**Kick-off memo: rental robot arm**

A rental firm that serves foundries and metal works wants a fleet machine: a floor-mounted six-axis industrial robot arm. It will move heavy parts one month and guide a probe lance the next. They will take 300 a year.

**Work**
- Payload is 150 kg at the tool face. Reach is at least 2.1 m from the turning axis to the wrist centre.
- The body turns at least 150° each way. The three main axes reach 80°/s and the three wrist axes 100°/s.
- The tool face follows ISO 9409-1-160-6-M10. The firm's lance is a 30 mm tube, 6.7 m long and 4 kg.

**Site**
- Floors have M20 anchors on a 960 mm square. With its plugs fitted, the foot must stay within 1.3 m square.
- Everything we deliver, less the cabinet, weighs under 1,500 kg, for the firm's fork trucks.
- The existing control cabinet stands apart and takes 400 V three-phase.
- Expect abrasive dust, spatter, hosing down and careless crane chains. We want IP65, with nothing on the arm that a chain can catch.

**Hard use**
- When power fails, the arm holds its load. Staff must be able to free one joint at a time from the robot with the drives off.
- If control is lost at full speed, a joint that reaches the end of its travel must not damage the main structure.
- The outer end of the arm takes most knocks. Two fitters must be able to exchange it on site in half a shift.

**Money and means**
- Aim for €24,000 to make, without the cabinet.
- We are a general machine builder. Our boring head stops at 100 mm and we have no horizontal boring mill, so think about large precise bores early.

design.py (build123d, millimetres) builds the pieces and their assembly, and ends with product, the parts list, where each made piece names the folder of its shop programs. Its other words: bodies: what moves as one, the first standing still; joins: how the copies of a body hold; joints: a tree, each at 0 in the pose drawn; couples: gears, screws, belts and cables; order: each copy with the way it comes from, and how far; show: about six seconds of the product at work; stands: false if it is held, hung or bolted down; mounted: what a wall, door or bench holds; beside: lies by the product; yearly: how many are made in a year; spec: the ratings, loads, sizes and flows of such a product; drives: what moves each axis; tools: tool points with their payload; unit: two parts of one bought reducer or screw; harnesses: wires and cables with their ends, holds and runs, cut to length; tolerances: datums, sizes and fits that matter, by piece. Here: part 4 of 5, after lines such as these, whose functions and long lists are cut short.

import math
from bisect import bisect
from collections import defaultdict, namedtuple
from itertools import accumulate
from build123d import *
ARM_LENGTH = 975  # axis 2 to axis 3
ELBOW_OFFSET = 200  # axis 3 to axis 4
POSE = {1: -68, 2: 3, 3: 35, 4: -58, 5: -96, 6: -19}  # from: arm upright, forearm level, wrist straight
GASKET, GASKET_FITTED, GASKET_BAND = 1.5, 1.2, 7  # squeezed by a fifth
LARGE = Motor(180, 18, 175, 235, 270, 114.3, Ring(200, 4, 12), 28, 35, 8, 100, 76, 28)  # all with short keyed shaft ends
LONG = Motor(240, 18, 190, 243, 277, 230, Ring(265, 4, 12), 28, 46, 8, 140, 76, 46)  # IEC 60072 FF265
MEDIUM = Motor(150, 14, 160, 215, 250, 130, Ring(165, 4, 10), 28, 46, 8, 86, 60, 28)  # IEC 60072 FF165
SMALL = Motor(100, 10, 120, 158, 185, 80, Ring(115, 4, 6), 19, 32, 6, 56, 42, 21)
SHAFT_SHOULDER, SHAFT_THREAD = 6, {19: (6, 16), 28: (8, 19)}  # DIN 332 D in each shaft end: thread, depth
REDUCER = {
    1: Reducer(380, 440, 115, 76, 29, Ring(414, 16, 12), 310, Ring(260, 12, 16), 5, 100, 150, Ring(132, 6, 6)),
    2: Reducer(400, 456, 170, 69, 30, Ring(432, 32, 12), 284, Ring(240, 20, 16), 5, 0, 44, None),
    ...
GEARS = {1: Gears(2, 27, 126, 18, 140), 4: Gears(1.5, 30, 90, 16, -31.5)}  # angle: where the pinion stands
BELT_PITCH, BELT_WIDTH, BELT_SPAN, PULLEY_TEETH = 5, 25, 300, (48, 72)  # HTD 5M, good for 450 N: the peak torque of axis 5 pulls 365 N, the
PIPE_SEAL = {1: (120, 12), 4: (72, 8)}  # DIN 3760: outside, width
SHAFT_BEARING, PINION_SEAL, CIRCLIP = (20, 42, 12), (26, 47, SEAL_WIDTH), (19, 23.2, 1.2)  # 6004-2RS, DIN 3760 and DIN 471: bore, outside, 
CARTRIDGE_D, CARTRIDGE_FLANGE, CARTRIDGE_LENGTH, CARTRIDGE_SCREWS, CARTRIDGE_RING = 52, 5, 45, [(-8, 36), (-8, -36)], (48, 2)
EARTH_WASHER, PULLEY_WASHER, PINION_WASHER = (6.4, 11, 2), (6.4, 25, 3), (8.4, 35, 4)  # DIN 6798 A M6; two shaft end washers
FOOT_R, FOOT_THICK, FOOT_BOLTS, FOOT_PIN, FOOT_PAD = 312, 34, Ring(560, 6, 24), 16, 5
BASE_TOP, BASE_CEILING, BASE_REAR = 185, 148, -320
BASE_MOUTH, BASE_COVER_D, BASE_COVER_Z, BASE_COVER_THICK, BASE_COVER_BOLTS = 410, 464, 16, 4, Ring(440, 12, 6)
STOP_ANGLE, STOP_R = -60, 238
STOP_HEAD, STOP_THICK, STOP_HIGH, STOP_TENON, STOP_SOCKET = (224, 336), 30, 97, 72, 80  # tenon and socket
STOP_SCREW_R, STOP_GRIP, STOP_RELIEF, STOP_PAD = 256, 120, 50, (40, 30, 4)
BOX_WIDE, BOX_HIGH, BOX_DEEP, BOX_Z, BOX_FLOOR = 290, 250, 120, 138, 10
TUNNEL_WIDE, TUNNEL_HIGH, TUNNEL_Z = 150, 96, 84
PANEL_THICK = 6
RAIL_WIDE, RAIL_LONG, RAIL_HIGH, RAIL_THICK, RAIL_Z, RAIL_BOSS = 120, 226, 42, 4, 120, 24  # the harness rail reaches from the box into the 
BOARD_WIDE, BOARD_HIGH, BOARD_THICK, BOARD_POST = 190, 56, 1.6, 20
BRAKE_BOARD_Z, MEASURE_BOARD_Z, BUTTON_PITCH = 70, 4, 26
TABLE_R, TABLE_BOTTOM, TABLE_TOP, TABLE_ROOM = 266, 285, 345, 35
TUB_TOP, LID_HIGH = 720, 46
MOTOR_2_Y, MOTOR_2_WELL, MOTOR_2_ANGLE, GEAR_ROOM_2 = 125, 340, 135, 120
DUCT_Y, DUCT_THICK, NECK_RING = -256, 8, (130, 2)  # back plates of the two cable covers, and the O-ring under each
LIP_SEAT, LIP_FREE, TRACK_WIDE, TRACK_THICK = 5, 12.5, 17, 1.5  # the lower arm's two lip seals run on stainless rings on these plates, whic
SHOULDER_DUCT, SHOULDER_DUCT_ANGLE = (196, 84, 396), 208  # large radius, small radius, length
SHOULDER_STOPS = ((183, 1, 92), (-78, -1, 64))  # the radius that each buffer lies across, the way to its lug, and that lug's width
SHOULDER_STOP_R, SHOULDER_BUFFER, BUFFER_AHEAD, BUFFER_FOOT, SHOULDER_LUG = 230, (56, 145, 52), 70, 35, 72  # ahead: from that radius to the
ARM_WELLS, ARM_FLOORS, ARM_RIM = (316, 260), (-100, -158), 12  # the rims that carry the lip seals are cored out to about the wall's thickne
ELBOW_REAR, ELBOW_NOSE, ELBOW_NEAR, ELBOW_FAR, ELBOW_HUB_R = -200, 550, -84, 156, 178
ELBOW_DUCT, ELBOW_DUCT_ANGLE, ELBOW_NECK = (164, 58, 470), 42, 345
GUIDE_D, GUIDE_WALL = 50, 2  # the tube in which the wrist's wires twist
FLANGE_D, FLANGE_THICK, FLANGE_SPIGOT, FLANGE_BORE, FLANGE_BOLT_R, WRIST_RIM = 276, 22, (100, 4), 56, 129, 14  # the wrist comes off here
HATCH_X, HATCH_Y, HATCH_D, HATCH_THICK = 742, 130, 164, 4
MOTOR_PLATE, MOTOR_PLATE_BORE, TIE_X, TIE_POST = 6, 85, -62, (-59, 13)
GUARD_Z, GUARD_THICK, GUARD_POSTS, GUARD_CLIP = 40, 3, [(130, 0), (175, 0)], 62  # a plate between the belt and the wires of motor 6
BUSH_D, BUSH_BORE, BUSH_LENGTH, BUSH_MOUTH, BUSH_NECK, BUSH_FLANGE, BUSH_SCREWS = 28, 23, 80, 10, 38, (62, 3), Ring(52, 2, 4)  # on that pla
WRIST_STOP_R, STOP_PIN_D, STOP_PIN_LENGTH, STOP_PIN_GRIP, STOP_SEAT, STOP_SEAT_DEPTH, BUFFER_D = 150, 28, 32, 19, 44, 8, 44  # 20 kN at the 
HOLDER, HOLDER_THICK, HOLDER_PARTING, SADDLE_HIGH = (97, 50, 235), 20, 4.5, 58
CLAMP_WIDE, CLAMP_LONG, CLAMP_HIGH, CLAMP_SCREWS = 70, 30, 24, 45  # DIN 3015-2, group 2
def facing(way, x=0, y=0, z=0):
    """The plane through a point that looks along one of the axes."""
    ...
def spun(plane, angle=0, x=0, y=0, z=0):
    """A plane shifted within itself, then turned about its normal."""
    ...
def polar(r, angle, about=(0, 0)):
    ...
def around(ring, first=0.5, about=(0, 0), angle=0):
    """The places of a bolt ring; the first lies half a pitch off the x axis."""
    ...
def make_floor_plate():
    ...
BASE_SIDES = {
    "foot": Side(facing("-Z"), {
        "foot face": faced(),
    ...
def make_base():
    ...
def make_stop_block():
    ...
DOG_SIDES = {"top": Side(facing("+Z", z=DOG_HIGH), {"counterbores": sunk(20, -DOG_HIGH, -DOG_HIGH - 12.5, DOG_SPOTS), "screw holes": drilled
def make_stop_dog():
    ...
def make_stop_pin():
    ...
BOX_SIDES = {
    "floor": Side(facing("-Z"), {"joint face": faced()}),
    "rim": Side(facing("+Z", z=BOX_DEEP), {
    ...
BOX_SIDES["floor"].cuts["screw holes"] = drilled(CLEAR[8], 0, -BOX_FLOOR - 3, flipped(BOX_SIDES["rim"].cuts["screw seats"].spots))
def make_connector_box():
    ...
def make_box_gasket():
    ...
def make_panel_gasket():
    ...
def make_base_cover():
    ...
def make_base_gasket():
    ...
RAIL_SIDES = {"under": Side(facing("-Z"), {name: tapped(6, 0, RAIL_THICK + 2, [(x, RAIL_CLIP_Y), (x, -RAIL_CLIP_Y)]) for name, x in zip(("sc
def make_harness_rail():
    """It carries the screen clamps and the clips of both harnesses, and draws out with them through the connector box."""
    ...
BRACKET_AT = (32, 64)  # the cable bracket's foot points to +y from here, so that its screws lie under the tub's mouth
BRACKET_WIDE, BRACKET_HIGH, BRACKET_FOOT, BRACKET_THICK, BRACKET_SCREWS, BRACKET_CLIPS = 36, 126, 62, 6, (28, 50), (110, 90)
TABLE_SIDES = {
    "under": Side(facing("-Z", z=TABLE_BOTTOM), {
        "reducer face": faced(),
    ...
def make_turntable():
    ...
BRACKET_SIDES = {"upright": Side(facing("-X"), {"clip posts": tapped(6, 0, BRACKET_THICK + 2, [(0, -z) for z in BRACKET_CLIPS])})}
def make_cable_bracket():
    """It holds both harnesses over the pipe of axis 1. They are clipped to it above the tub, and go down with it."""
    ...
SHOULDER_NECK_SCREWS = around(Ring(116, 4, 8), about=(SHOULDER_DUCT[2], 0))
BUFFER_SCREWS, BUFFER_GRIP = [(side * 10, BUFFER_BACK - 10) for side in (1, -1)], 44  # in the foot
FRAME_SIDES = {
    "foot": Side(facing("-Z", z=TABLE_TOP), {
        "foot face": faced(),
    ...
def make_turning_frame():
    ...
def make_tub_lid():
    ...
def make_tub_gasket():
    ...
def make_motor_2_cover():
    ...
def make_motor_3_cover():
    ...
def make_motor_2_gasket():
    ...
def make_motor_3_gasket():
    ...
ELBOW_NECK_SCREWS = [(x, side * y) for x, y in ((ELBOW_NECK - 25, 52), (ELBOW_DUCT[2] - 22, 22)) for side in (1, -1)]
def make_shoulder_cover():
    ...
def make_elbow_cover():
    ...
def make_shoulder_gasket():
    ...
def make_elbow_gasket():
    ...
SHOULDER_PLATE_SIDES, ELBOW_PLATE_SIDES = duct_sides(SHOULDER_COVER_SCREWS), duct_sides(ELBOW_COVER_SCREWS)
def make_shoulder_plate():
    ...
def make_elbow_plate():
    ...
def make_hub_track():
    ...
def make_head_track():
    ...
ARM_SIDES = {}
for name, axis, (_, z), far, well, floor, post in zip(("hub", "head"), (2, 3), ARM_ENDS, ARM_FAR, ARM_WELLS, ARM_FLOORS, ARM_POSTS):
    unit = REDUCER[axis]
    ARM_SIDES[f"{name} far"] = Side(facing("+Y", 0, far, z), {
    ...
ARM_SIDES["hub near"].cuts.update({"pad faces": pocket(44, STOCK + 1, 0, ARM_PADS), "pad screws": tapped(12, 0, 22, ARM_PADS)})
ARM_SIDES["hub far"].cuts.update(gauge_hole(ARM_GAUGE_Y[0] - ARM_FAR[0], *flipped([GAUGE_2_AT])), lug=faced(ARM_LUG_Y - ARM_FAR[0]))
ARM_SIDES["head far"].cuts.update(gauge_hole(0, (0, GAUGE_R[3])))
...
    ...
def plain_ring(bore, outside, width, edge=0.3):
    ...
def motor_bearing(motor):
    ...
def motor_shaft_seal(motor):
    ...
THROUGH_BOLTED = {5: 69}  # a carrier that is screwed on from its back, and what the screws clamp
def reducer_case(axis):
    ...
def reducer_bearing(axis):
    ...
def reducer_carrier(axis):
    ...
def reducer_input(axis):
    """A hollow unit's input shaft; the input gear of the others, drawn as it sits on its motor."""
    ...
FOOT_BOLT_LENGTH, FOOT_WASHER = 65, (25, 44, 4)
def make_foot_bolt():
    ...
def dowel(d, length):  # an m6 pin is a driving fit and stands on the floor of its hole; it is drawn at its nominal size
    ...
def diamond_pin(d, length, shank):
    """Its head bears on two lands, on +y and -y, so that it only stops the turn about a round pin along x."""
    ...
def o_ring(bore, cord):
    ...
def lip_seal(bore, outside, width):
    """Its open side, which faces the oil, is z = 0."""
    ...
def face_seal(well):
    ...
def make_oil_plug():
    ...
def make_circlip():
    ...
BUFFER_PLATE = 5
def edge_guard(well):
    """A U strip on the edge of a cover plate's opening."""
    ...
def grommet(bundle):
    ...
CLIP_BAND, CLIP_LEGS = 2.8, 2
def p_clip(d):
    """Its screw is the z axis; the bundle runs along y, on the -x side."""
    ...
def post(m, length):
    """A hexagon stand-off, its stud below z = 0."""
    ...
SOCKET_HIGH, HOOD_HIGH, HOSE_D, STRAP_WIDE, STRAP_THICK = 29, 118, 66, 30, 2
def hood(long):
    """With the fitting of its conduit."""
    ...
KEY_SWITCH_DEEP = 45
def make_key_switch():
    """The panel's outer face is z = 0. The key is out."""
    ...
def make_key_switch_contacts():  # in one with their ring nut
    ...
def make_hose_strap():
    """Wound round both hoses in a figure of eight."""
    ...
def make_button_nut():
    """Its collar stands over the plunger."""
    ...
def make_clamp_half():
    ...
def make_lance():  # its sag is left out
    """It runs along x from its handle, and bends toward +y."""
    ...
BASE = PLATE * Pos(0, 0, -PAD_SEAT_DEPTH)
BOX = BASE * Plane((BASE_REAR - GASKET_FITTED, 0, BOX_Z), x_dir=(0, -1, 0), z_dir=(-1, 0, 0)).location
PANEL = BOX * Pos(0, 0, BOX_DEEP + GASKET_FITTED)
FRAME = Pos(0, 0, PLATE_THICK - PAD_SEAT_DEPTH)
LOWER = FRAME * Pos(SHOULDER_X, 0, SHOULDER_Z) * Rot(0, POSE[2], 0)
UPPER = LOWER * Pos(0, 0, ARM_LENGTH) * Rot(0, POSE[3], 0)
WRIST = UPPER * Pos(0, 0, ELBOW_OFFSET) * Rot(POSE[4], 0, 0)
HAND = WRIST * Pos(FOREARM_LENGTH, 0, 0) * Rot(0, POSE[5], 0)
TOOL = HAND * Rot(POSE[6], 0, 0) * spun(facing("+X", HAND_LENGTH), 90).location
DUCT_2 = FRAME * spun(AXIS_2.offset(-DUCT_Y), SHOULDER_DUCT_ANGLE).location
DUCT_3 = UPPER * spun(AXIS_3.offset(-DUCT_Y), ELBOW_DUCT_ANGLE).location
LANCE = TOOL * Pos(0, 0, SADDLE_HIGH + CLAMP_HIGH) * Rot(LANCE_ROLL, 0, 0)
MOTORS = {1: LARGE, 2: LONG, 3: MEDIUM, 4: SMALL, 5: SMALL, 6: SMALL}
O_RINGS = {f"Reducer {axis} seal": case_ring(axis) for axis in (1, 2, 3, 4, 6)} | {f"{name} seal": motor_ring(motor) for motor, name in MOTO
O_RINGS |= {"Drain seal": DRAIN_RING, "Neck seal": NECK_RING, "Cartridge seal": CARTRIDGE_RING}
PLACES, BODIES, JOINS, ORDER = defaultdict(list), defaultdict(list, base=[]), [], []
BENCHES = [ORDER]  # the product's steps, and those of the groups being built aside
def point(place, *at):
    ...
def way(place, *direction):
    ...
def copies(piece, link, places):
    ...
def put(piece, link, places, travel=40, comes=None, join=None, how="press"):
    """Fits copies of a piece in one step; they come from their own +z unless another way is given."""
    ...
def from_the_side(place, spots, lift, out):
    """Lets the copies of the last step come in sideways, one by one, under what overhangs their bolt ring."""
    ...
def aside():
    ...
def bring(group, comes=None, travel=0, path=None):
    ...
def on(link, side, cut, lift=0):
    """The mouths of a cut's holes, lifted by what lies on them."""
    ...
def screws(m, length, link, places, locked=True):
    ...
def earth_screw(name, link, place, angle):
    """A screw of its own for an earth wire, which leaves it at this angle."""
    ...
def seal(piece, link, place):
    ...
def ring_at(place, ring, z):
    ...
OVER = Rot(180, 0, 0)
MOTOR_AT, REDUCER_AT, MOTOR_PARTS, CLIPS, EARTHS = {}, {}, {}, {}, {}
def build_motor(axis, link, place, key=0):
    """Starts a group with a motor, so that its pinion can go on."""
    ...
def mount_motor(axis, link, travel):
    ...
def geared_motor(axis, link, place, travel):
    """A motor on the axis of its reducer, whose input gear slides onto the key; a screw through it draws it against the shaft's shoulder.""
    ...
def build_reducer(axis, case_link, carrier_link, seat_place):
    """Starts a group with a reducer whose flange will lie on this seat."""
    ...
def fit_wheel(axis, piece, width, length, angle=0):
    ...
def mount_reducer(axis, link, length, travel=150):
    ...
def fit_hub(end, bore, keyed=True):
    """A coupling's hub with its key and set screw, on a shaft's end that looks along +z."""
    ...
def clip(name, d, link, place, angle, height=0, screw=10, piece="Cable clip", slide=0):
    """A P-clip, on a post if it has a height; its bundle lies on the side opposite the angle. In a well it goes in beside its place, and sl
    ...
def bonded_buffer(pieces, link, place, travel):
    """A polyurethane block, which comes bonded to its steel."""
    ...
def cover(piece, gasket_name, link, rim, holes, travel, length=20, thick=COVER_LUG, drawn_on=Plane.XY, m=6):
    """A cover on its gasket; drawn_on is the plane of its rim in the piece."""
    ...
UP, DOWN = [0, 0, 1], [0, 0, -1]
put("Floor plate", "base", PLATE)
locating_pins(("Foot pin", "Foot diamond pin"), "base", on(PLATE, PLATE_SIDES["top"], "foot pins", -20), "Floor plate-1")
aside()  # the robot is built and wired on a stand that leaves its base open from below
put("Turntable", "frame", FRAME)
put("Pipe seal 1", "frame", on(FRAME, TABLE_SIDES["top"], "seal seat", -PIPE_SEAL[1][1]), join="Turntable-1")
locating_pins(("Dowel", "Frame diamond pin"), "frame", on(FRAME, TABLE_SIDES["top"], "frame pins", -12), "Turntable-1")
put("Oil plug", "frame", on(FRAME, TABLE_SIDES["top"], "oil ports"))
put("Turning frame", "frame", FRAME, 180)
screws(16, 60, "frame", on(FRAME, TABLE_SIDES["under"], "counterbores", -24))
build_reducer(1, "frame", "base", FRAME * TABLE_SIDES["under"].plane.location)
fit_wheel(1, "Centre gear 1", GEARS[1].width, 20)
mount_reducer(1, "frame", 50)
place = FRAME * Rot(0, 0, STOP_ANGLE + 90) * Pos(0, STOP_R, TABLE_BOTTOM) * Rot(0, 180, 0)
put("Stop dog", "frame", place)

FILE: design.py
screws(12, 30, "frame", on(place, DOG_SIDES["top"], "screw holes"))
aside()
put("Base", "base", BASE)
place = BASE * Rot(0, 0, STOP_ANGLE) * Pos(0, 0, BASE_TOP)
put("Stop block", "base", place, STOP_SOCKET + 5)
screws(12, 140, "base", [place * Pos(STOP_SCREW_R, 0, STOP_GRIP - STOP_SOCKET)])
for face, y in (("+Y", STOP_THICK / 2), ("-Y", -STOP_THICK / 2)):
    put("Stop pad", "base", place * facing(face, STOP_HEAD[0] + STOP_PAD[0] / 2, y, STOP_HIGH - STOP_PAD[1] / 2).location, 10, join="Stop block-1", how="glue")
seal("Drain seal", "base", on(BASE, BASE_SIDES["top"], "drain seal")[0])
put("Oil plug", "base", on(BASE, BASE_SIDES["side"], "drain port"))
earth_screw("base", "base", on(BASE, BASE_SIDES["rear"], "earth screw")[0], -30)
bring("base", DOWN, 120)
screws(16, 60, "base", ring_at(BASE * OVER, REDUCER[1].output, -BASE_CEILING))
place = on(FRAME, TABLE_SIDES["top"], "motor seat")[0] * Rot(0, 0, GEARS[1].angle)
seal("Large motor seal", "frame", place)
build_motor(1, "frame", place * Rot(0, 0, 180), key=180)
place *= Pos(0, 0, -SHAFT_SHOULDER - PINION_LENGTH)
put("Pinion 1", "rotor 1", place, 60, DOWN)  # it slides onto the key, and its screw draws it against the shaft's shoulder
place *= Pos(0, 0, PINION_RECESS[1]) * OVER
put("Pinion washer", "rotor 1", place)
screws(SHAFT_THREAD[LARGE.shaft][0], 20, "rotor 1", [place * Pos(0, 0, PINION_WASHER[2])])
mount_motor(1, "frame", 450)

# axis 2
build_reducer(2, "frame", "lower arm", on(FRAME, FRAME_SIDES["near"], "reducer seat")[0])
mount_reducer(2, "frame", 50)
for angle, side, _ in SHOULDER_STOPS:
    place = FRAME * spun(FRAME_SIDES["near"].plane, angle).location * Pos(SHOULDER_STOP_R, 0) * Rot(0, 0, 90 * (side - 1))
    bonded_buffer(("Shoulder buffer foot", "Shoulder buffer"), "frame", place, 60)
screws(8, 60, "frame", on(FRAME, FRAME_SIDES["near"], "buffer screws", BUFFER_GRIP))
aside()
put("Lower arm", "lower arm", LOWER)
earth_screw("lower arm", "lower arm", on(LOWER, ARM_SIDES["hub near"], "earth screw")[0], 90)
screws(12, 20, "lower arm", on(LOWER, ARM_SIDES["hub near"], "pad screws"))
bring("lower arm", [0, -1, 0], 300)
screws(16, 50, "lower arm", ring_at(LOWER * facing("-Y").location, REDUCER[2].output, -ARM_FLOORS[0]))
put("Oil plug", "frame", on(FRAME, FRAME_SIDES["far"], "oil ports"))
geared_motor(2, "frame", on(FRAME, FRAME_SIDES["far"], "motor seal")[0] * Rot(0, 0, MOTOR_2_ANGLE), 220)

# axis 3
aside()
put("Elbow housing", "upper arm", UPPER)
build_reducer(3, "upper arm", "lower arm", UPPER * ELBOW_SIDES["near"].plane.location)
mount_reducer(3, "upper arm", 50)
for side in (ELBOW_SIDES["stop 1"], ELBOW_SIDES["stop 2"]):
    bonded_buffer(("Elbow buffer plate", "Elbow buffer"), "upper arm", UPPER * side.plane.location, 20)
    screws(6, 16, "upper arm", on(UPPER, side, "buffer screws", BUFFER_PLATE))
put("Guide tube", "upper arm", UPPER * TAIL_PLANE.location, GUIDE_LENGTH + 5, join="Elbow housing-1", how="glue")
put("Oil plug", "upper arm", on(UPPER, ELBOW_SIDES["near"], "nose port"))
put("Oil plug", "upper arm", on(UPPER, ELBOW_SIDES["far"], "oil ports") + on(UPPER, ELBOW_SIDES["far"], "nose port"))
geared_motor(3, "upper arm", on(UPPER, ELBOW_SIDES["far"], "motor seat")[0], 260)
bring("elbow", [0, 1, 0], 200)
screws(12, 50, "lower arm", ring_at(LOWER * facing("-Y", z=ARM_LENGTH).location, REDUCER[3].output, -ARM_FLOORS[1]))

# axis 4
NOSE = UPPER * ELBOW_SIDES["nose"].plane.location
SHAFT_4 = UPPER * AXIS_4.location * Pos(*SHAFT_4_AT)
put("Pipe seal 4", "upper arm", on(UPPER, ELBOW_SIDES["nose"], "seal seat")[0] * OVER, comes=way(NOSE), join="Elbow housing-1")
aside()
place = SHAFT_4 * Pos(0, 0, PINION_FACE) * OVER
CARTRIDGE = place * Pos(0, 0, CARTRIDGE_START) * Rot(0, 0, -GEARS[4].angle)
put("Bearing cartridge", "upper arm", CARTRIDGE)
for z, comes in zip(BEARING_PLACES, (way(NOSE), way(place))):
    put("Shaft bearing", "upper arm", CARTRIDGE * Pos(0, 0, z), comes=comes)
put("Pinion seal", "upper arm", CARTRIDGE, comes=way(NOSE), join="Bearing cartridge-1")
put("Pinion 4", "rotor 4", place, PINION_END, way(NOSE))
BENCHES[-1].append({"put": copies("Circlip", "rotor 4", [place * Pos(0, 0, PINION_GROOVE + 0.05)]), "in_place": "opened"})
BENCHES[-1].append({"put": copies("Cartridge seal", "upper arm", [CARTRIDGE * Pos(0, 0, CARTRIDGE_GROOVE[1] + CARTRIDGE_GROOVE[2] / 2)]), "in_place": "opened"})
fit_hub(place * Pos(0, 0, PINION_END), SMALL.shaft)
put("Coupling spider", "rotor 4", place * Pos(0, 0, PINION_END + HUB_GAP / 2))
aside()
place = SHAFT_4 * Pos(0, 0, SHAFT_START) * Rot(0, 0, 60)
put("Drive shaft", "rotor 4", place)
for end in (place * Pos(0, 0, SHAFT_LENGTH), place * OVER):
    fit_hub(end, SHAFT_D)
put("Coupling spider", "rotor 4", place * OVER * Pos(0, 0, HUB_GAP / 2))
bring("keyed shaft", way(CARTRIDGE), 40)
bring("drive shaft", way(NOSE), 800)
screws(6, 16, "upper arm", on(UPPER, ELBOW_SIDES["nose"], "cartridge screws", CARTRIDGE_FLANGE))
build_motor(4, "upper arm", on(UPPER, ELBOW_SIDES["rear"], "motor seat")[0] * Rot(0, 0, 180), key=180)
fit_hub(SHAFT_4 * Pos(0, 0, ELBOW_REAR + SMALL.stub), SMALL.shaft, keyed=False)
mount_motor(4, "upper arm", 60)
build_reducer(4, "upper arm", "wrist", NOSE)
fit_wheel(4, "Centre gear 4", GEARS[4].width, 20)
mount_reducer(4, "upper arm", 40, 100)
FLANGE = WRIST * facing("+X", CAN_START).location
put("Wrist flange", "wrist", FLANGE)
screws(10, 30, "wrist", on(FLANGE, FLANGE_SIDES["face"], "carrier screws"))
put("Wrist diamond pin", "wrist", on(FLANGE, FLANGE_SIDES["face"], "wrist pin", -12), join="Wrist flange-1")

# axis 5
BELT = WRIST * BELT_PLANE.location
aside()
put("Wrist housing", "wrist", WRIST)
put("Gauge plug", "wrist", on(WRIST, WRIST_SIDES["outer"], "gauge port"))
place = on(WRIST, WRIST_SIDES["inner"], "stop seat")[0]
put("Stop pin", "wrist", place, 20)
screws(12, 50, "wrist", [place * Pos(0, 0, STOP_PIN_GRIP)])
put("Buffer", "wrist", place, join="Stop pin-1", how="glue")
build_reducer(5, "wrist", "hand", WRIST * WRIST_SIDES["inner"].plane.location)

# axis 6
aside()
put("Tilt housing", "hand", HAND)
build_reducer(6, "hand", "flange", HAND * TILT_SIDES["front"].plane.location)
mount_reducer(6, "hand", 40, 60)
put("Oil plug", "hand", on(HAND, TILT_SIDES["port"], "oil ports"))
TIE_BAR = put("Post M6x120", "hand", on(HAND, TILT_SIDES["inside"], "tie post"), 110)
geared_motor(6, "hand", on(HAND, TILT_SIDES["rear"], "motor seat")[0] * Rot(0, 0, 180), 240)
bring("hand", way(REDUCER_AT[5]), 40)
screws(8, 80, "hand", ring_at(HAND * facing("-Y", y=OUTPUT_5).location, REDUCER[5].output, THROUGH_BOLTED[5]))
fit_wheel(5, "Wrist pulley", PULLEY_WIDTH, 35)
bring("reducer 5", way(REDUCER_AT[5]), 100)
screws(8, 40, "wrist", on(WRIST, WRIST_SIDES["outer"], "reducer screws"))
place = BELT * Pos(BELT_SPAN, 0) * OVER
build_motor(5, "wrist", place)
put("Motor plate", "wrist", BELT * Pos(BELT_SPAN, 0))
screws(6, 16, "wrist", ring_at(place, SMALL.bolts, SMALL.flange))
place = BELT * Pos(BELT_SPAN, 0, SHAFT_SHOULDER)
put("Motor pulley", "rotor 5", place)
put("Pulley washer", "rotor 5", place * Pos(0, 0, PULLEY_WIDTH))
screws(6, 20, "rotor 5", [place * Pos(0, 0, PULLEY_WIDTH + PULLEY_WASHER[2])])
bring("motor 5", way(BELT), 220)
screws(6, 16, "wrist", on(WRIST, WRIST_SIDES["outer"], "motor plate screws", MOTOR_PLATE))
BENCHES[-1].append({"put": copies("Belt", "wrist", [BELT * Pos(0, 0, SHAFT_SHOULDER + (PULLEY_WIDTH - BELT_WIDTH) / 2)]), "in_place": "wound"})  # it is endless, and slipped on with the motor plate slack
GUARD = BELT * Pos(0, 0, GUARD_Z)
put(f"Post M6x{GUARD_Z}", "wrist", on(WRIST, WRIST_SIDES["outer"], "guard posts"))
put("Belt guard", "wrist", GUARD)
screws(6, 10, "wrist", on(WRIST, WRIST_SIDES["outer"], "guard posts", GUARD_Z + GUARD_THICK))
put("Cable bush", "wrist", GUARD * Pos(0, 0, GUARD_THICK + BUSH_FLANGE[1]), BUSH_LENGTH + 5)
WRIST_OPEN = screws(BUSH_SCREWS.m, 8, "wrist", on(GUARD, GUARD_SIDES["face"], "bush screws", BUSH_FLANGE[1]))

# the wrist is wired on its bench; the tail of its harness goes ahead of it through the pipe of axis 4 and the guide tube, whose grommet comes last
clip("belt", HAND_BUNDLE, "wrist", on(WRIST, WRIST_SIDES["outer"], "clip screw")[0], 90, 20)
clip("guard", HAND_BUNDLE, "wrist", on(GUARD, GUARD_SIDES["face"], "clip screw")[0], -90, screw=8)
put("Grommet 10", "wrist", on(WRIST, WRIST_SIDES["rear"], "grommet seat"), join="Wrist housing-1")
bring("wrist", way(NOSE), 40)
screws(8, 30, "wrist", [FLANGE * Pos(x, y, WRIST_RIM) for x, y in FLANGE_BOLTS])
from_the_side(FLANGE, FLANGE_BOLTS, 32, 0.5)
put("Grommet 10", "upper arm", on(UPPER, ELBOW_SIDES["rear"], "guide seat"), join="Guide tube-1")
put("Tool disc", "flange", TOOL)
screws(14, 25, "flange", on(TOOL, DISC_SIDES["face"], "carrier screws"))

# each carrier stands as its link has turned it
for axis, angle in ((1, POSE[1]), (2, -POSE[2]), (3, POSE[3]), (4, POSE[4]), (5, POSE[5]), (6, POSE[6] + 90)):
    PLACES[f"Reducer {axis} carrier"][0] *= Rot(0, 0, angle)

# cable ways
for end in ("Hub", "Head"):
    put(f"{end} seal", "lower arm", on(LOWER, ARM_SIDES[f"{end.lower()} near"], "seal seat", -LIP_SEAT), join="Lower arm-1")  # its lip is greased

for link, place, side in (("frame", FRAME, FRAME_SIDES["near"]), ("upper arm", UPPER, ELBOW_SIDES["near"])):
    seal("Neck seal", link, on(place, side, "neck seal")[0])
for name, end, link, place, neck in (("Shoulder", "Hub", "frame", DUCT_2, SHOULDER_NECK_SCREWS), ("Elbow", "Head", "upper arm", DUCT_3, ELBOW_NECK_SCREWS)):
    aside()
    put(f"{name} plate", link, place)
    put(f"{end} track", link, place, 10, way(place, 0, 0, -1), f"{name} plate-1", "glue")
    bring(f"{name.lower()} plate", way(place), 40)
    screws(8, 25, link, [place * Pos(x, y, DUCT_THICK) for x, y in neck])
    BENCHES[-1].append({"put": copies(f"{end} edge guard", link, [place]), "in_place": "wound"})  # pushed on along the edge
ARM_OPEN = cover("Connector box", "Box", "base", BOX * Pos(0, TUNNEL_Z - BOX_Z, -GASKET_FITTED), on(BASE, BASE_SIDES["rear"], "box screws"), 40, 25, BOX_FLOOR, spun(Plane.XY, y=TUNNEL_Z - BOX_Z), 8)

# the shoulder and arm harnesses are drawn in while all their ways are open; their holds then close round them, from the box upward, and the base is shut over their coils
RAIL = BASE * Pos(BASE_REAR - GASKET_FITTED - RAIL_BOSS - RAIL_THICK, 0, RAIL_Z)
aside()
put("Harness rail", "base", RAIL)
for hold, holes, piece in (("box", "screen clamps", "Screen clamp"), ("base", "cable clips", "Cable clip")):
    for name, place, angle in zip(("arm", "shoulder"), on(RAIL, RAIL_SIDES["under"], holes), (90, -90)):
        clip(f"{hold} {name}", 25, "base", place, angle, screw=8, piece=piece)
bring("rail", way(BOX), 340)
screws(6, 16, "base", on(BOX, BOX_SIDES["rim"], "rail screws", RAIL_THICK))
BRACKET = FRAME * Pos(*BRACKET_AT, TABLE_TOP) * Rot(0, 0, 90)
aside()
put("Cable bracket", "frame", BRACKET)
for name, place, height in zip(("shoulder", "frame"), on(BRACKET, BRACKET_SIDES["upright"], "clip posts"), (20, 50)):
    clip(name, 25, "frame", place, 180, height)
bring("bracket", path=[[0, 0, 60], [-16, 4, 0], [0, 0, 350]])
screws(6, 16, "frame", on(FRAME, TABLE_SIDES["top"], "bracket screws", BRACKET_THICK))
for name, link, place, sides, end, height, slide in (("shoulder", "frame", DUCT_2, SHOULDER_PLATE_SIDES, "hub", 50, -30), ("elbow", "upper arm", DUCT_3, ELBOW_PLATE_SIDES, "head", 20, 30)):
    clip(f"{name} cover", 25, link, on(place, sides["outside"], "clip screw")[0], 90, 20)
    clip(end, 25, "lower arm", on(LOWER, ARM_SIDES[f"{end} near"], "clip post")[0], 0, height, slide=slide)
clip_post, tie_post = on(UPPER, ELBOW_SIDES["far"], "cable posts")
clip("motor 3 clip", MOTOR_3_BUNDLE, "upper arm", clip_post, 180, 20, slide=-30)
MOTOR_3_BAR = put("Post M6x120", "upper arm", tie_post, 15)
put("Grommet 20", "upper arm", on(UPPER, ELBOW_SIDES["rear"], "grommet seat"), join="Elbow housing-1")
cover("Base cover", "Base", "base", BASE * facing("-Z", z=BASE_COVER_Z).location, on(BASE, BASE_SIDES["foot"], "cover screws"), 30, 16, BASE_COVER_THICK)
put("Panel gasket", "base", BOX * Pos(0, 0, BOX_DEEP))

# connector panel
aside()
INSIDE = PANEL * OVER
put("Connector panel", "base", PANEL)
for name, at in zip(("Power", "Signal"), SOCKETS):
    put(f"{name} socket", "base", PANEL * Pos(*at, PANEL_THICK))
put("Key switch", "base", PANEL * Pos(*KEY_SWITCH_AT, PANEL_THICK))
put("Key switch contacts", "base", PANEL * Pos(*KEY_SWITCH_AT, PANEL_THICK), comes=way(INSIDE))
screws(4, 10, "base", [PANEL * Pos(x, y, PANEL_THICK + SOCKET_FLANGE) for x, y in SOCKET_SCREWS])
put("Release button", "base", [PANEL * Pos(x, y, PANEL_THICK) for x, y in BUTTONS], comes=way(INSIDE), join="Brake board-1", how="solder")  # soldered once the board is on its posts
put("Button nut", "base", [PANEL * Pos(x, y, PANEL_THICK) for x, y in BUTTONS])
put(f"Post M3x{BOARD_POST}", "base", on(PANEL, PANEL_SIDES["inside"], "board posts"))
battery_clip, earth_stud = on(PANEL, PANEL_SIDES["inside"], "clip and earth screws")
clip("battery", BATTERY_D, "base", battery_clip, 180, screw=8)
BATTERY = INSIDE * Pos(BATTERY_AT[0], -BATTERY_AT[1] - BATTERY_LENGTH / 2, BATTERY_D / 2 + CLIP_BAND) * Rot(-90, 0, 0)
put("Battery", "base", BATTERY, 65, join=CLIPS.pop("battery")["by"], how="clamp")
earth_screw("panel", "base", earth_stud, 0)
for piece, z in (("Brake board", BRAKE_BOARD_Z), ("Measurement board", MEASURE_BOARD_Z)):
    put(piece, "base", INSIDE * Pos(0, -z, BOARD_POST))
screws(3, 6, "base", on(PANEL, PANEL_SIDES["inside"], "board posts", BOARD_POST + BOARD_THICK))
bring("panel", way(PANEL), 80)
screws(6, 20, "base", on(BOX, BOX_SIDES["rim"], "panel screws", GASKET_FITTED + PANEL_THICK))

# covers
cover("Tub lid", "Tub", "frame", FRAME * Pos(0, 0, TUB_TOP), on(FRAME, FRAME_SIDES["top"], "lid screws"), 60)
cover("Motor 2 cover", "Motor 2", "frame", FRAME * FRAME_SIDES["far"].plane.location, on(FRAME, FRAME_SIDES["far"], "cover screws"), 250)
cover("Shoulder cover", "Shoulder", "frame", DUCT_2 * Pos(0, 0, DUCT_THICK), on(DUCT_2, SHOULDER_PLATE_SIDES["outside"], "cover screws"), 100, 18)
cover("Elbow cover", "Elbow", "upper arm", DUCT_3 * Pos(0, 0, DUCT_THICK), on(DUCT_3, ELBOW_PLATE_SIDES["outside"], "cover screws"), 100, 18)
cover("Motor 3 cover", "Motor 3", "upper arm", UPPER * ELBOW_SIDES["far"].plane.location, on(UPPER, ELBOW_SIDES["far"], "cover screws"), 140)
cover("Tail cover", "Tail", "upper arm", UPPER * TAIL_PLANE.location, on(UPPER, ELBOW_SIDES["rear"], "cover screws"), 300, drawn_on=TAIL_PLANE)
cover("Belt cover", "Belt", "wrist", BELT, on(WRIST, WRIST_SIDES["outer"], "cover screws"), 70)
cover("Wrist hatch", "Hatch", "wrist", WRIST * facing("+Y", HATCH_X, HATCH_Y).location, on(WRIST, WRIST_SIDES["inner"], "hatch screws"), 40, 16, HATCH_THICK)
cover("Motor 6 cover", "Motor 6", "hand", HAND * TILT_BACK.location, on(HAND, TILT_SIDES["rear"], "cover screws"), 130, drawn_on=TILT_BACK)

# on to the floor plate
bring("robot", UP, 100)
for piece, z in (("Foot washer", FOOT_THICK), ("Foot bolt", FOOT_THICK + FOOT_WASHER[2])):
    put(piece, "base", ring_at(BASE, FOOT_BOLTS, z))
    from_the_side(BASE, around(FOOT_BOLTS), FOOT_BOLT_LENGTH + 5, 1.5)
HOODS = [PANEL * Pos(x, y, PANEL_THICK + SOCKET_HIGH) for x, y in SOCKETS]
for name, place in zip(("Power", "Signal"), HOODS):
    put(f"{name} hood", "base", place)
HOSE_WAY = [Pos(x, y, HOSE_D / 2 + STRAP_THICK) * Rot(0, 0, angle) for x, y, angle in ((-530, -820, 208), (-1120, -1180, 218), (-1690, -1660, 228), (-2020, -2140, 238))]
put("Hose strap", "base", HOSE_WAY[:-1])

# tool
put("Dowel", "flange", on(TOOL, DISC_SIDES["face"], "tool pin", -12), join="Tool disc-1")
put("Lance holder", "flange", TOOL)
screws(10, 40, "flange", on(TOOL, DISC_SIDES["face"], "tool screws", HOLDER_THICK))
CLAMPS = [TOOL * Pos(x, 0, SADDLE_HIGH + CLAMP_HIGH) for x in SADDLES]
put("Clamp half", "flange", [place * OVER for place in CLAMPS], comes=way(TOOL))
put("Lance", "flange", LANCE, comes=way(TOOL))
put("Clamp half", "flange", CLAMPS, join="Lance-1", how="clamp")
screws(10, 65, "flange", on(TOOL, HOLDER_SIDES["top"], "clamp screws", 2 * CLAMP_HIGH))


# ================================================================ wiring
# The cabinet holds the six drives, the 24 V supply and the stop circuit, which cuts the drives and BRAKES.
#   400 V, three-phase   a drive for each motor, at the axes' rated torques 11 A (1), 33 A (2), 12.5 A (3), 4.5 A (4 to 6): power hose, power socket, screened cables to each motor
#   PE                   a core with each motor's phases; a wire of its own in the power hose to the frame of the power socket, and from there to panel, base and lower arm
#   screens              bared under the two screen clamps of the harness rail, which is screwed to the earthed box; the round plugs carry them on through their shells
#   BRAKES 24 V, 3.9 A   fused at 5 A in the cabinet: power hose, power socket, brake board J1; J2 and J3 feed the six brakes, each through its own fuse (2 A; 1 A for axes 4 to 6) and cable
#   +24V service supply  the same way to the key switch, then to the brake board, its 5 A fuse and the six release buttons: a brake lifts only while one hand holds the key over
#   +24V 0.3 A, RS-422   signal hose, signal socket, measurement board J1; J2 and J3 read the resolvers and thermistors, through a screened cable each
#   7.2 V                battery to the measurement board's J4, for the turn count
# Plug pairs under the tail cover and behind the wrist hatch part the wiring of motors 5 and 6. From the first on it is loose fine cores and thin screened pairs, which bear the twist of axes 4 and 5.
GROUPS = {"Shoulder": ("J2", (1, 2)), "Arm": ("J3", (3, 4, 5, 6))}  # each harness with its plug on both boards, and its axes
BRAKE_AMPS = {LARGE: 0.9, LONG: 1, MEDIUM: 0.8, SMALL: 0.4}
BRAKE_FUSE = {LARGE: 2, LONG: 2, MEDIUM: 2, SMALL: 1}
ALL_BRAKES = round(sum(BRAKE_AMPS[motor] for motor in MOTORS.values()), 1)
MOTOR_CORES = {LARGE: (2.5, 11, 4), LONG: (10, 33, 16), MEDIUM: (2.5, 12.5, 4), SMALL: (0.75, 4.5, 1.5)}  # mm2 in the robot, amps, mm2 in the hose
BRAKE_PIN, EARTH_PIN = 25, 29  # of the power socket, after four for each motor; the earth terminals of its frame count as pins
BRAKE_FEED = ["GND", "+24V", "BRAKES", "GND"]
BRAKE_INLET = {2: "GND", 3: "KEYED", 5: "BRAKES", 6: "GND"}  # six ways, so that no other plug fits
MODULE_PITCH = 14.6
POWER_PINS = [((module - 2.5) * MODULE_PITCH + x, y) for module in range(6) for y in ((7, -7) if module < 3 else (10, 0, -10)) for x in (-3.5, 3.5)][:EARTH_PIN - 1] + [(-50, 10), (-50, -10), (50, 10)]
MEASURE_INLET = ["RX+", "RX-", "TX+", "TX-", "GND", "GND", "+24V", "GND"]
COLOURS = ["white", "brown", "green", "yellow", "grey", "pink", "blue", "red"]  # DIN 47100
PHASES = {"U": "brown", "V": "black", "W": "grey", "PE": "green-yellow"}


def resolver_nets(axis):
    return [f"EXC{axis}", "GND", *(f"{line}{axis}{pole}" for line in ("SIN", "COS") for pole in "+-"), f"TEMP{axis}", "GND"]


def motor_nets(axis):
    return [phase if phase == "PE" else f"{phase}{axis}" for phase in PHASES]


def power_contacts(pins):
    """These contacts at the back of the power socket."""
    place, spots = PANEL * Pos(*SOCKETS[0], -2), [POWER_PINS[pin - 1] for pin in pins]
    return {"on": "Power socket-1", "by": "spring", "at": point(place, sum(x for x, _ in spots) / len(spots), 0, 0), "out": way(INSIDE), "pins": {str(pin): point(place, *at, 0) for pin, at in zip(pins, spots)}}


def motor_plugs(k, **more):
    motor, place = MOTORS[k], MOTOR_AT[k]
    kinds = {SMALL: ("M17 6", "M17 8"), LONG: ("M40 6", "M23 8")}.get(motor, ("M23 6", "M23 8"))
    return {f"{end}{k}": {"on": MOTOR_PARTS[k]["resolver"], "by": kind, "at": point(place, *motor_socket(motor, side)), "out": way(place, 1, 0, 0), "keyed": "by its insert", **more}
            for end, side, kind in zip("mr", (1, -1), kinds)}


def plug_pairs(harness, side):
    """The halves of the two plug pairs at which a harness begins: 1 its own, -1 those of the harness before it."""
    before, link, place, pairs = {"Wrist": ("Arm", "upper arm", UPPER, (("Mini-Fit 2x6", (-310, -40, 190)), ("M12 17", (-330, -8, 190)))),
                                  "Hand": ("Wrist", "wrist", WRIST, (("Mini-Fit 2x3", (735, 50, -22)), ("M12 8", (745, 50, 6))))}[harness]
    return {f"{harness.lower()} {name}": {"by": kind, "body": link, "at": point(place, *at), "out": way(place, side, 0, 0), "mates": f"{harness if side < 0 else before}.{harness.lower()} {name}"}
            for name, (kind, at) in zip(("power", "signal"), pairs)}


def fork(place, at, along):
    return {"at": point(place, *at), "along": way(place, *along)}


def grommet_hold(piece, k):
    place = PLACES[piece][k - 1]
    return {"by": f"{piece}-{k}", "at": point(place, 0, 0, -8.5), "along": way(place), "after": f"{piece}-{k}"}


def guide_tie(x, angle, bundle):
    """A tie round the guide tube, on the side away from the drive shaft."""
    y, z = polar((GUIDE_D + bundle) / 2, angle, (0, ELBOW_OFFSET))
    return {"tie": "Guide tube-1", **fork(UPPER, (x, y, z), (-1, 0, 0))}


def tied(*via):
    return {"via": list(via), "cover": "ties"}


def braided(*via):
    """A run that bends over an edge, in a sleeve against chafing."""
    return {"via": list(via), "cover": "braid"}


def service_loop(end, length, *points):
    """A lead that lies in a loop in the connector box: the panel comes 200 off the box, and lies beside it to be wired."""
    return tied("box", length, *(point(PANEL, *p) for p in points), end)


def base_coil(side):
    """The half turn in the base that takes up the twist of axis 1, and the way up its pipe."""
    return [point(BASE, x, side * y, z) for x, y, z in ((-40, 70, 90), (60, 135, 70), (145, 80, 55), (80, 24, 65), (0, 20, 180), (0, 18, 350))]


def motor_harness(name, earth, holds, runs):
    """Power, brake and resolver cables of a group of axes, from the connector box to their motors or to the wrist's plugs, and the earth wire of a link that has no motor."""
    plug, axes = GROUPS[name]
    earth_pin = EARTH_PIN + 1 + list(GROUPS).index(name)
    ends = {"power": power_contacts([*range(4 * axes[0] - 3, 4 * axes[-1] + 1), earth_pin]), "brakes": {"board": "Brake board-1", "ref": plug}, "resolvers": {"board": "Measurement board-1", "ref": plug}, "earth": EARTHS[earth]}
    wires, cables = [["PE", f"power.{earth_pin}", "earth.1", f"{max(MOTOR_CORES[MOTORS[k]][0] for k in axes)} mm2 green-yellow flex"]], []
    for n, k in enumerate(axes):
        motor, (mm2, amps, _) = MOTORS[k], MOTOR_CORES[MOTORS[k]]
        far = motor_plugs(k) if k < 5 else plug_pairs("Wrist", -1)
        (power, signal), second = far, k == 6
        ends |= far
        cores = [[net, str(4 * k - 4 + pin), str(6 * second + pin), colour, amps * (net != "PE")] for pin, (net, colour) in enumerate(zip(motor_nets(k), PHASES.values()), 1)]
        if motor != SMALL:  # thick cores run singly, to bear the bending
            wires.append(["PE", f"power.{cores.pop()[1]}", f"{power}.4", f"{mm2} mm2 green-yellow flex"])
        cables += [
            *({"kind": f"{len(some)}x{mm2} screened PTFE robot cable", "from": "power", "to": power, "cores": some} for some in ([cores] if motor == SMALL else [[core] for core in cores])),
            {"kind": f"2x{0.5 if k < 3 else 0.34} robot cable", "from": "brakes", "to": power,
             "cores": [[f"BRAKE{k}", str(len(axes) + n + 1), str(6 * second + 5), "white", BRAKE_AMPS[motor]], ["GND", str(n + 1), str(6 * second + 6), "brown", BRAKE_AMPS[motor]]]},
            {"kind": "8x0.14 screened twisted-pair robot cable", "from": "resolvers", "to": signal,
             "cores": [[net, str(8 * n + pin), str(8 * second + pin), colour, 0.04] for pin, (net, colour) in enumerate(zip(resolver_nets(k), COLOURS), 1)]}]
    return {"name": name, "after": ARM_OPEN, "ends": ends, "holds": holds, "runs": runs, "wires": wires, "cables": cables}


def fine_harness(name, far_ends, holds, runs):
    """Loose PTFE cores and thin screened pairs, from a harness's plug pairs to the two far ends of each of its axes."""
    ends, wires, cables = plug_pairs(name, 1), [], []
    near_power, near_signal = ends
    for n, (k, far) in enumerate(far_ends.items()):
        (power, signal), (mm2, amps, _) = far, MOTOR_CORES[SMALL]
        ends |= far
        cores = [*((net, f"{mm2} mm2 PTFE flex 600 V {colour}", amps * (net != "PE")) for net, colour in zip(motor_nets(k), PHASES.values())),
                 *((net, f"AWG24 PTFE flex 600 V {colour}", BRAKE_AMPS[SMALL]) for net, colour in ((f"BRAKE{k}", "white"), ("GND", "blue")))]
        wires += [[net, f"{near_power}.{6 * n + pin}", f"{power}.{pin}", kind, load] for pin, (net, kind, load) in enumerate(cores, 1)]
        lines = [[net, str(8 * n + pin), str(pin), colour, 0.04] for pin, (net, colour) in enumerate(zip(resolver_nets(k), COLOURS), 1)]
        cables += [{"kind": "2x0.08 screened twisted-pair PTFE robot cable", "d": 2.1, "from": near_signal, "to": signal, "cores": lines[j:j + 2]} for j in range(0, 8, 2)]
    return {"name": name, "after": WRIST_OPEN, "ends": ends, "holds": holds, "runs": runs, "wires": wires, "cables": cables}


def floor_hose(name, k, first, cables, wires=()):
    side = (HOSE_D + STRAP_THICK) * (2 * k - 3) // 2
    holds = {f"strap {n}": {"by": f"Hose strap-{n}", "at": point(place, 0, side, 0), "along": way(place, 1, 0, 0)} for n, place in enumerate(HOSE_WAY[:-1], 1)}
    ends = {"robot": {"on": f"{name} socket-1", "drawn": f"{name} hood-1", "by": "heavy-duty", "amps": (40, 16)[k - 1], "at": point(HOODS[k - 1], 0, 0, HOOD_HIGH), "out": way(PANEL)},
            "cabinet": {"by": "open", "at": point(HOSE_WAY[-1], 0, side, 0), "out": way(HOSE_WAY[-1], -1, 0, 0)}}
    return {"name": f"{name} hose", "ends": ends, "holds": holds, "runs": [{"via": ["robot", first, "strap 1", 693 - side // 6, "strap 2", 747 - side // 6, "strap 3", 584 - side // 6, "cabinet"], "cover": "grey conduit 50"}],
            "wires": list(wires), "cables": [{"kind": kind, "from": "cabinet", "to": "robot", "cores": [[net, str(pin), str(pin), colour, amps] for pin, net, colour, amps in cores]} for kind, cores in cables]}


HARNESSES = [
    motor_harness("Shoulder", "base", {"box": CLIPS["box shoulder"], "base": CLIPS["base shoulder"], "frame": CLIPS["shoulder"], "motor 2": fork(FRAME, (240, 280, 588), (0, 1, 0))}, [
        service_loop("power", 370, (-26, 10, -76), (-58, 58, -90), (-88, 0, -96), (-86, -62, -70)), service_loop("brakes", 350, (5, 0, -76), (30, 70, -98), (-20, 100, -95), (-45, 75, -70)),
        service_loop("resolvers", 340, (-10, -5, -62), (-5, 65, -76), (-55, 85, -62), (-71, 20, -62)), ["box", 115, "earth"], tied("box", 159, "base"),
        ["base", 1030, *base_coil(1), "frame"], tied("frame", 240, "m1"), ["frame", 255, "r1"],
        tied("frame", 465, point(FRAME, 66, 100, 556), point(FRAME, 124, 136, 574), point(FRAME, 192, 144, 590), "motor 2"), tied("motor 2", 215, "m2"), ["motor 2", 250, "r2"]]),
    motor_harness("Arm", "lower arm", {
        "box": CLIPS["box arm"], "base": CLIPS["base arm"], **{name: CLIPS[name] for name in ("frame", "shoulder cover", "hub", "head", "elbow cover", "motor 3 clip")},
        "elbow": guide_tie(190, 180, 26), "guide": guide_tie(-30, 150, 20), "motor 3": {"tie": MOTOR_3_BAR, **fork(tie_post, (0, -MOTOR_3_BUNDLE, 108), (0, 0, 1))}, "rear wall": grommet_hold("Grommet 20", 1)}, [
        service_loop("power", 370, (60, -33, -86), (102, -64, -88), (50, -96, -88), (-30, -80, -70)), service_loop("brakes", 350, (60, -15, -70), (108, 30, -90), (95, 92, -90), (35, 92, -75)),
        service_loop("resolvers", 340, (42, -10, -76), (76, 55, -75), (40, 72, -60), (10, 20, -60)), tied("box", 159, "base"),
        ["base", 880, *base_coil(-1), "frame"], braided("frame", 475, point(FRAME, 8, -70, 505), point(DUCT_2, SHOULDER_DUCT[2], 0, -30), "shoulder cover"),
        ["shoulder cover", 510, point(LOWER, 20, -240, -30), "hub"], ["hub", 125, "earth"], tied("hub", 740, "head"),
        ["head", 560, point(UPPER, 0, -250, 0), "elbow cover"], braided("elbow cover", 390, point(DUCT_3, ELBOW_NECK, 0, -40), "elbow"), tied("elbow", 220, "guide", 175, "rear wall"),
        tied("elbow", 203, point(UPPER, 145, -40, 178), point(UPPER, 120, 20, 114), "motor 3 clip", 120, "motor 3"), ["motor 3", 185, "m3"], ["motor 3", 190, "r3"], ["rear wall", 250, "m4"], ["rear wall", 295, "r4"],
        tied("rear wall", 270, "wrist power"), tied("rear wall", 310, "wrist signal")]),
    fine_harness("Wrist", {5: motor_plugs(5), 6: plug_pairs("Hand", -1)}, {"axis 4": grommet_hold("Grommet 10", 2), "wrist": grommet_hold("Grommet 10", 1)}, [
        ["axis 4", 125, "wrist power"], ["axis 4", 105, "wrist signal"], ["axis 4", 865, "wrist"], ["wrist", 140, "m5"], ["wrist", 140, "r5"], ["wrist", 120, "hand power"], ["wrist", 100, "hand signal"]]),

    fine_harness("Hand", {6: motor_plugs(6, fitted_in_place=True)}, {
        "can": fork(WRIST, (790, 5, -68), (0, -1, 0)), "belt": CLIPS["belt"], "guard": CLIPS["guard"], "motor 6": {"tie": TIE_BAR, **fork(HAND, (TIE_X, TIE_POST[0], 0), (1, 0, 0))}}, [
        ["can", 90, "hand power"], ["can", 100, "hand signal"], tied("can", 290, point(BELT, BELT_SPAN, 64, -90), point(BELT, BELT_SPAN - 5, 64, 0), "belt", 165, point(BELT, 160, 62, 46), point(BELT, 120, 35, 50), "guard"),
        braided("guard", 280, point(BELT, 20, 0, 52), point(BELT, 0, 0, 10), point(BELT, 0, 0, -85), "motor 6"), ["motor 6", 115, "m6"], ["motor 6", 120, "r6"]]),
    {"name": "Brake supply", "after": "Measurement board-1",
     "ends": {"socket": power_contacts(range(BRAKE_PIN, EARTH_PIN + 1)), "board": {"board": "Brake board-1", "ref": "J1"}, "earth": EARTHS["panel"],
              "key": {"on": "Key switch contacts-1", "by": "ferrule", "at": point(PANEL, *KEY_SWITCH_AT, PANEL_THICK - KEY_SWITCH_DEEP), "out": way(INSIDE), "row": way(PANEL, 0, 1, 0), "pitch": 20}},
     "holds": {"branch": fork(PANEL, (-95, 10, -72), (0, 1, 0))},
     "runs": [["socket", 120, "branch"], ["branch", 70, "board"], ["branch", 70, "key"], ["socket", 80, "earth"]],
     "wires": [*([net, f"socket.{BRAKE_PIN + k}", "key.1" if net == "+24V" else f"board.{pin}", f"0.75 mm2 {'blue' if net == 'GND' else 'red'}", ALL_BRAKES] for k, (pin, net) in enumerate(zip(BRAKE_INLET, BRAKE_FEED))),
               ["KEYED", "key.2", "board.3", "0.75 mm2 red", ALL_BRAKES], ["PE", f"socket.{EARTH_PIN}", "earth.1", "10 mm2 green-yellow"]]},
    {"name": "Measurement link", "after": "Measurement board-1",
     "ends": {"socket": {"on": "Signal socket-1", "by": "spring", "at": point(PANEL, *SOCKETS[1], -2), "out": way(INSIDE), "row": way(PANEL, 1, 0, 0), "pitch": 3.4}, "board": {"board": "Measurement board-1", "ref": "J1"}},
     "runs": [{"via": ["socket", 90, "board"], "cover": "twisted"}],
     "wires": [[net, f"socket.{pin}", f"board.{pin}", f"AWG24 {colour}", 0.3] for pin, (net, colour) in enumerate(zip(MEASURE_INLET, COLOURS), 1)]},
    {"name": "Battery lead", "after": "Measurement board-1",
     "ends": {"cell": {"on": "Battery-1", "by": "lead", "at": point(BATTERY, 0, 0, BATTERY_LENGTH), "out": way(BATTERY)}, "board": {"board": "Measurement board-1", "ref": "J4"}},
     "runs": [["cell", 55, "board"]], "wires": [["VBAT", "cell.1", "board.1", "AWG26 red", 0.05], ["GND", "cell.2", "board.2", "AWG26 black", 0.05]]},
    floor_hose("Power", 1, 397, [
        *((f"4x{MOTOR_CORES[motor][2]} screened cable", [(4 * k - 4 + pin, net, colour, MOTOR_CORES[motor][1] * (net != "PE")) for pin, (net, colour) in enumerate(zip(motor_nets(k), PHASES.values()), 1)])
          for k, motor in MOTORS.items()),
        ("4x1.5 cable", [(pin, net, colour, ALL_BRAKES) for pin, (net, colour) in enumerate(zip(BRAKE_FEED, COLOURS), BRAKE_PIN)])],
        [["PE", f"cabinet.{EARTH_PIN}", f"robot.{EARTH_PIN}", "10 mm2 green-yellow"]]),
    floor_hose("Signal", 2, 478, [("8x0.5 screened twisted-pair cable", [(pin, net, colour, 0.2) for pin, (net, colour) in enumerate(zip(MEASURE_INLET, COLOURS), 1)])]),
]


def placed(name, piece):
    return [place * piece for place in PLACES[name]]


if __name__ == "__main__":
    assembly = Compound(children=[
        *placed("Floor plate", make_floor_plate()),  # Floor plate
        *placed("Turntable", make_turntable()),  # Turntable
        *placed("Cable bracket", make_cable_bracket()),  # Cable bracket
        *placed("Turning frame", make_turning_frame()),  # Turning frame
        *placed("Cable pipe 1", make_cable_pipe_1()),  # Cable pipe 1
        *placed("Centre gear 1", make_centre_gear_1()),  # Centre gear 1
        *placed("Stop pin", make_stop_pin()),  # Stop pin
        *placed("Base", make_base()),  # Base
        *placed("Stop block", make_stop_block()),  # Stop block
        *placed("Pinion 1", make_pinion_1()),  # Pinion 1
        *placed("Lower arm", make_lower_arm()),  # Lower arm
        *placed("Elbow housing", make_elbow_housing()),  # Elbow housing
        *placed("Stop dog", make_stop_dog()),  # Stop dog
        *placed("Base cover", make_base_cover()),  # Base cover
        *placed("Harness rail", make_harness_rail()),  # Harness rail
        *placed("Guide tube", make_guide_tube()),  # Guide tube
        *placed("Wrist flange", make_wrist_flange()),  # Wrist flange
        *placed("Belt guard", make_belt_guard()),  # Belt guard
        *placed("Cable bush", make_cable_bush()),  # Cable bush
        *placed("Pinion 4", make_pinion_4()),  # Pinion 4
        *placed("Bearing cartridge", make_bearing_cartridge()),  # Bearing cartridge
        *placed("Drive shaft", make_drive_shaft()),  # Drive shaft
        *placed("Cable pipe 4", make_cable_pipe_4()),  # Cable pipe 4
        *placed("Wrist housing", make_wrist_housing()),  # Wrist housing
        *placed("Cable pipe 5", make_cable_pipe_5()),  # Cable pipe 5
        *placed("Tilt housing", make_tilt_housing()),  # Tilt housing
        *placed("Motor plate", make_motor_plate()),  # Motor plate
        *placed("Centre gear 4", make_centre_gear_4()),  # Centre gear 4
        *placed("Tool disc", make_tool_disc()),  # Tool disc
        *placed("Shoulder plate", make_shoulder_plate()),  # Shoulder plate
        *placed("Elbow plate", make_elbow_plate()),  # Elbow plate
        *placed("Hub track", make_hub_track()),  # Hub track
        *placed("Head track", make_head_track()),  # Head track
        *placed("Connector box", make_connector_box()),  # Connector box
        *placed("Connector panel", make_connector_panel()),  # Connector panel
        *placed("Brake board", make_brake_board()),  # Brake board
        *placed("Measurement board", make_measurement_board()),  # Measurement board
        *placed("Tub lid", make_tub_lid()),  # Tub lid
        *placed("Motor 2 cover", make_motor_2_cover()),  # Motor 2 cover
        *placed("Shoulder cover", make_shoulder_cover()),  # Shoulder cover
        *placed("Elbow cover", make_elbow_cover()),  # Elbow cover
        *placed("Motor 3 cover", make_motor_3_cover()),  # Motor 3 cover
        *placed("Tail cover", make_tail_cover()),  # Tail cover
        *placed("Belt cover", make_belt_cover()),  # Belt cover
        *placed("Wrist hatch", make_wrist_hatch()),  # Wrist hatch
        *placed("Motor 6 cover", make_motor_6_cover()),  # Motor 6 cover
        *placed("Lance holder", make_lance_holder()),  # Lance holder
        *placed("Base gasket", make_base_gasket()),  # Base gasket
        *placed("Box gasket", make_box_gasket()),  # Box gasket
        *placed("Panel gasket", make_panel_gasket()),  # Panel gasket
        *placed("Tub gasket", make_tub_gasket()),  # Tub gasket
        *placed("Motor 2 gasket", make_motor_2_gasket()),  # Motor 2 gasket
        *placed("Motor 3 gasket", make_motor_3_gasket()),  # Motor 3 gasket
        *placed("Shoulder gasket", make_shoulder_gasket()),  # Shoulder gasket
        *placed("Elbow gasket", make_elbow_gasket()),  # Elbow gasket
        *placed("Tail gasket", make_tail_gasket()),  # Tail gasket
        *placed("Hatch gasket", make_hatch_gasket()),  # Hatch gasket
        *placed("Belt gasket", make_belt_gasket()),  # Belt gasket
        *placed("Motor 6 gasket", make_motor_6_gasket()),  # Motor 6 gasket
        *placed("Battery", dowel(BATTERY_D, BATTERY_LENGTH)),  # Battery
        *placed("Belt", make_belt()),  # Belt
        *placed("Buffer", plain_ring(STOP_PIN_D + 0.1, BUFFER_D, STOP_PIN_LENGTH - 2, 1)),  # Buffer
        *placed("Button nut", make_button_nut()),  # Button nut
        *placed("Cable clip 8", p_clip(HAND_BUNDLE)),  # Cable clip 8
        *placed("Cable clip 14", p_clip(MOTOR_3_BUNDLE)),  # Cable clip 14
        *placed("Cable clip 18", p_clip(BATTERY_D)),  # Cable clip 18
        *placed("Cable clip 25", p_clip(25)),  # Cable clip 25
        *placed("Screen clamp 25", p_clip(25)),  # Screen clamp 25
        *placed("Circlip", make_circlip()),  # Circlip
        *placed("Coupling hub 19", jaw_hub(SMALL.shaft)),  # Coupling hub 19
        *placed("Coupling hub 22", jaw_hub(SHAFT_D)),  # Coupling hub 22
        *placed("Coupling spider", make_coupling_spider()),  # Coupling spider
        *placed("Clamp half", make_clamp_half()),  # Clamp half
        *placed("Dowel", dowel(10, 22)),  # Dowel
        *placed("Earth washer", plain_ring(*EARTH_WASHER)),  # Earth washer
        *placed("Foot bolt", make_foot_bolt()),  # Foot bolt
        *placed("Foot diamond pin", diamond_pin(FOOT_PIN, 40, 20)),  # Foot diamond pin
        *placed("Foot pin", dowel(FOOT_PIN, 40)),  # Foot pin
        *placed("Foot washer", plain_ring(*FOOT_WASHER)),  # Foot washer
        *placed("Frame diamond pin", diamond_pin(10, 22, 12)),  # Frame diamond pin
        *placed("Wrist diamond pin", diamond_pin(10, 22, 12)),  # Wrist diamond pin
        *placed("Grommet 10", grommet(10)),  # Grommet 10
        *placed("Grommet 20", grommet(20)),  # Grommet 20
        *placed("Head edge guard", edge_guard(ARM_WELLS[1])),  # Head edge guard
        *placed("Head seal", face_seal(ARM_WELLS[1])),  # Head seal
        *placed("Power hood", hood(SOCKET_LONG[0])),  # Power hood
        *placed("Signal hood", hood(SOCKET_LONG[1])),  # Signal hood
        *placed("Hose strap", make_hose_strap()),  # Hose strap
        *placed("Hub edge guard", edge_guard(ARM_WELLS[0])),  # Hub edge guard
        *placed("Hub seal", face_seal(ARM_WELLS[0])),  # Hub seal
        *placed("Cartridge seal", o_ring(*O_RINGS["Cartridge seal"])),  # Cartridge seal
        *placed("Drain seal", o_ring(*O_RINGS["Drain seal"])),  # Drain seal
        *placed("Neck seal", o_ring(*O_RINGS["Neck seal"])),  # Neck seal
        *placed("Key switch", make_key_switch()),  # Key switch
        *placed("Key switch contacts", make_key_switch_contacts()),  # Key switch contacts
        *placed("Lance", make_lance()),  # Lance
        *placed("Large motor bearing", motor_bearing(LARGE)),  # Large motor bearing
        *placed("Large motor brake", motor_brake(LARGE)),  # Large motor brake
        *placed("Large motor housing", motor_housing(LARGE)),  # Large motor housing
        *placed("Large motor resolver", motor_resolver(LARGE)),  # Large motor resolver
        *placed("Large motor rotor", motor_rotor(LARGE)),  # Large motor rotor
        *placed("Large motor seal", o_ring(*O_RINGS["Large motor seal"])),  # Large motor seal
        *placed("Large motor shaft seal", motor_shaft_seal(LARGE)),  # Large motor shaft seal
        *placed("Large motor stator", motor_stator(LARGE)),  # Large motor stator
        *placed("Long motor bearing", motor_bearing(LONG)),  # Long motor bearing
        *placed("Long motor brake", motor_brake(LONG)),  # Long motor brake
        *placed("Long motor housing", motor_housing(LONG)),  # Long motor housing
        *placed("Long motor resolver", motor_resolver(LONG)),  # Long motor resolver
        *placed("Long motor rotor", motor_rotor(LONG)),  # Long motor rotor
        *placed("Long motor seal", o_ring(*O_RINGS["Long motor seal"])),  # Long motor seal
        *placed("Long motor shaft seal", motor_shaft_seal(LONG)),  # Long motor shaft seal
        *placed("Long motor stator", motor_stator(LONG)),  # Long motor stator
        *placed("Medium motor bearing", motor_bearing(MEDIUM)),  # Medium motor bearing
        *placed("Medium motor brake", motor_brake(MEDIUM)),  # Medium motor brake
        *placed("Medium motor housing", motor_housing(MEDIUM)),  # Medium motor housing
        *placed("Medium motor resolver", motor_resolver(MEDIUM)),  # Medium motor resolver
        *placed("Medium motor rotor", motor_rotor(MEDIUM)),  # Medium motor rotor
        *placed("Medium motor seal", o_ring(*O_RINGS["Medium motor seal"])),  # Medium motor seal
        *placed("Medium motor shaft seal", motor_shaft_seal(MEDIUM)),  # Medium motor shaft seal
        *placed("Medium motor stator", motor_stator(MEDIUM)),  # Medium motor stator
        *placed("Motor pulley", make_motor_pulley()),  # Motor pulley
        *placed("Wrist pulley", make_wrist_pulley()),  # Wrist pulley
        *placed("Pulley washer", plain_ring(*PULLEY_WASHER)),  # Pulley washer
        *placed("Pinion washer", plain_ring(*PINION_WASHER)),  # Pinion washer
        *placed("Oil plug", make_oil_plug()),  # Oil plug
        *placed("Gauge plug", make_oil_plug()),  # Gauge plug
        *placed("Pinion seal", lip_seal(*PINION_SEAL)),  # Pinion seal
        *placed("Pipe seal 1", lip_seal(REDUCER[1].pipe, *PIPE_SEAL[1])),  # Pipe seal 1
        *placed("Pipe seal 4", lip_seal(REDUCER[4].pipe, *PIPE_SEAL[4])),  # Pipe seal 4
        *placed("Post M3x20", post(3, 20)),  # Post M3x20
        *placed("Post M6x20", post(6, 20)),  # Post M6x20
        *placed("Post M6x40", post(6, GUARD_Z)),  # Post M6x40
        *placed("Post M6x50", post(6, 50)),  # Post M6x50
        *placed("Post M6x120", post(6, 120)),  # Post M6x120
        *placed("Reducer 1 seal", o_ring(*O_RINGS["Reducer 1 seal"])),  # Reducer 1 seal
        *placed("Reducer 1 case", reducer_case(1)),  # Reducer 1 case
        *placed("Reducer 1 carrier", reducer_carrier(1)),  # Reducer 1 carrier
        *placed("Reducer 1 bearing", reducer_bearing(1)),  # Reducer 1 bearing
        *placed("Reducer 1 input", reducer_input(1)),  # Reducer 1 input
        *placed("Reducer 2 seal", o_ring(*O_RINGS["Reducer 2 seal"])),  # Reducer 2 seal
        *placed("Reducer 2 case", reducer_case(2)),  # Reducer 2 case
        *placed("Reducer 2 carrier", reducer_carrier(2)),  # Reducer 2 carrier
        *placed("Reducer 2 bearing", reducer_bearing(2)),  # Reducer 2 bearing
        *placed("Reducer 2 input", reducer_input(2)),  # Reducer 2 input
        *placed("Reducer 3 seal", o_ring(*O_RINGS["Reducer 3 seal"])),  # Reducer 3 seal
        *placed("Reducer 3 case", reducer_case(3)),  # Reducer 3 case
        *placed("Reducer 3 carrier", reducer_carrier(3)),  # Reducer 3 carrier
        *placed("Reducer 3 bearing", reducer_bearing(3)),  # Reducer 3 bearing
        *placed("Reducer 3 input", reducer_input(3)),  # Reducer 3 input
        *placed("Reducer 4 seal", o_ring(*O_RINGS["Reducer 4 seal"])),  # Reducer 4 seal
        *placed("Reducer 4 case", reducer_case(4)),  # Reducer 4 case
        *placed("Reducer 4 carrier", reducer_carrier(4)),  # Reducer 4 carrier
        *placed("Reducer 4 bearing", reducer_bearing(4)),  # Reducer 4 bearing
        *placed("Reducer 4 input", reducer_input(4)),  # Reducer 4 input
        *placed("Reducer 5 case", reducer_case(5)),  # Reducer 5 case
        *placed("Reducer 5 carrier", reducer_carrier(5)),  # Reducer 5 carrier
        *placed("Reducer 5 bearing", reducer_bearing(5)),  # Reducer 5 bearing
        *placed("Reducer 5 input", reducer_input(5)),  # Reducer 5 input
        *placed("Reducer 6 seal", o_ring(*O_RINGS["Reducer 6 seal"])),  # Reducer 6 seal
        *placed("Reducer 6 case", reducer_case(6)),  # Reducer 6 case
        *placed("Reducer 6 carrier", reducer_carrier(6)),  # Reducer 6 carrier
        *placed("Reducer 6 bearing", reducer_bearing(6)),  # Reducer 6 bearing
        *placed("Reducer 6 input", reducer_input(6)),  # Reducer 6 input
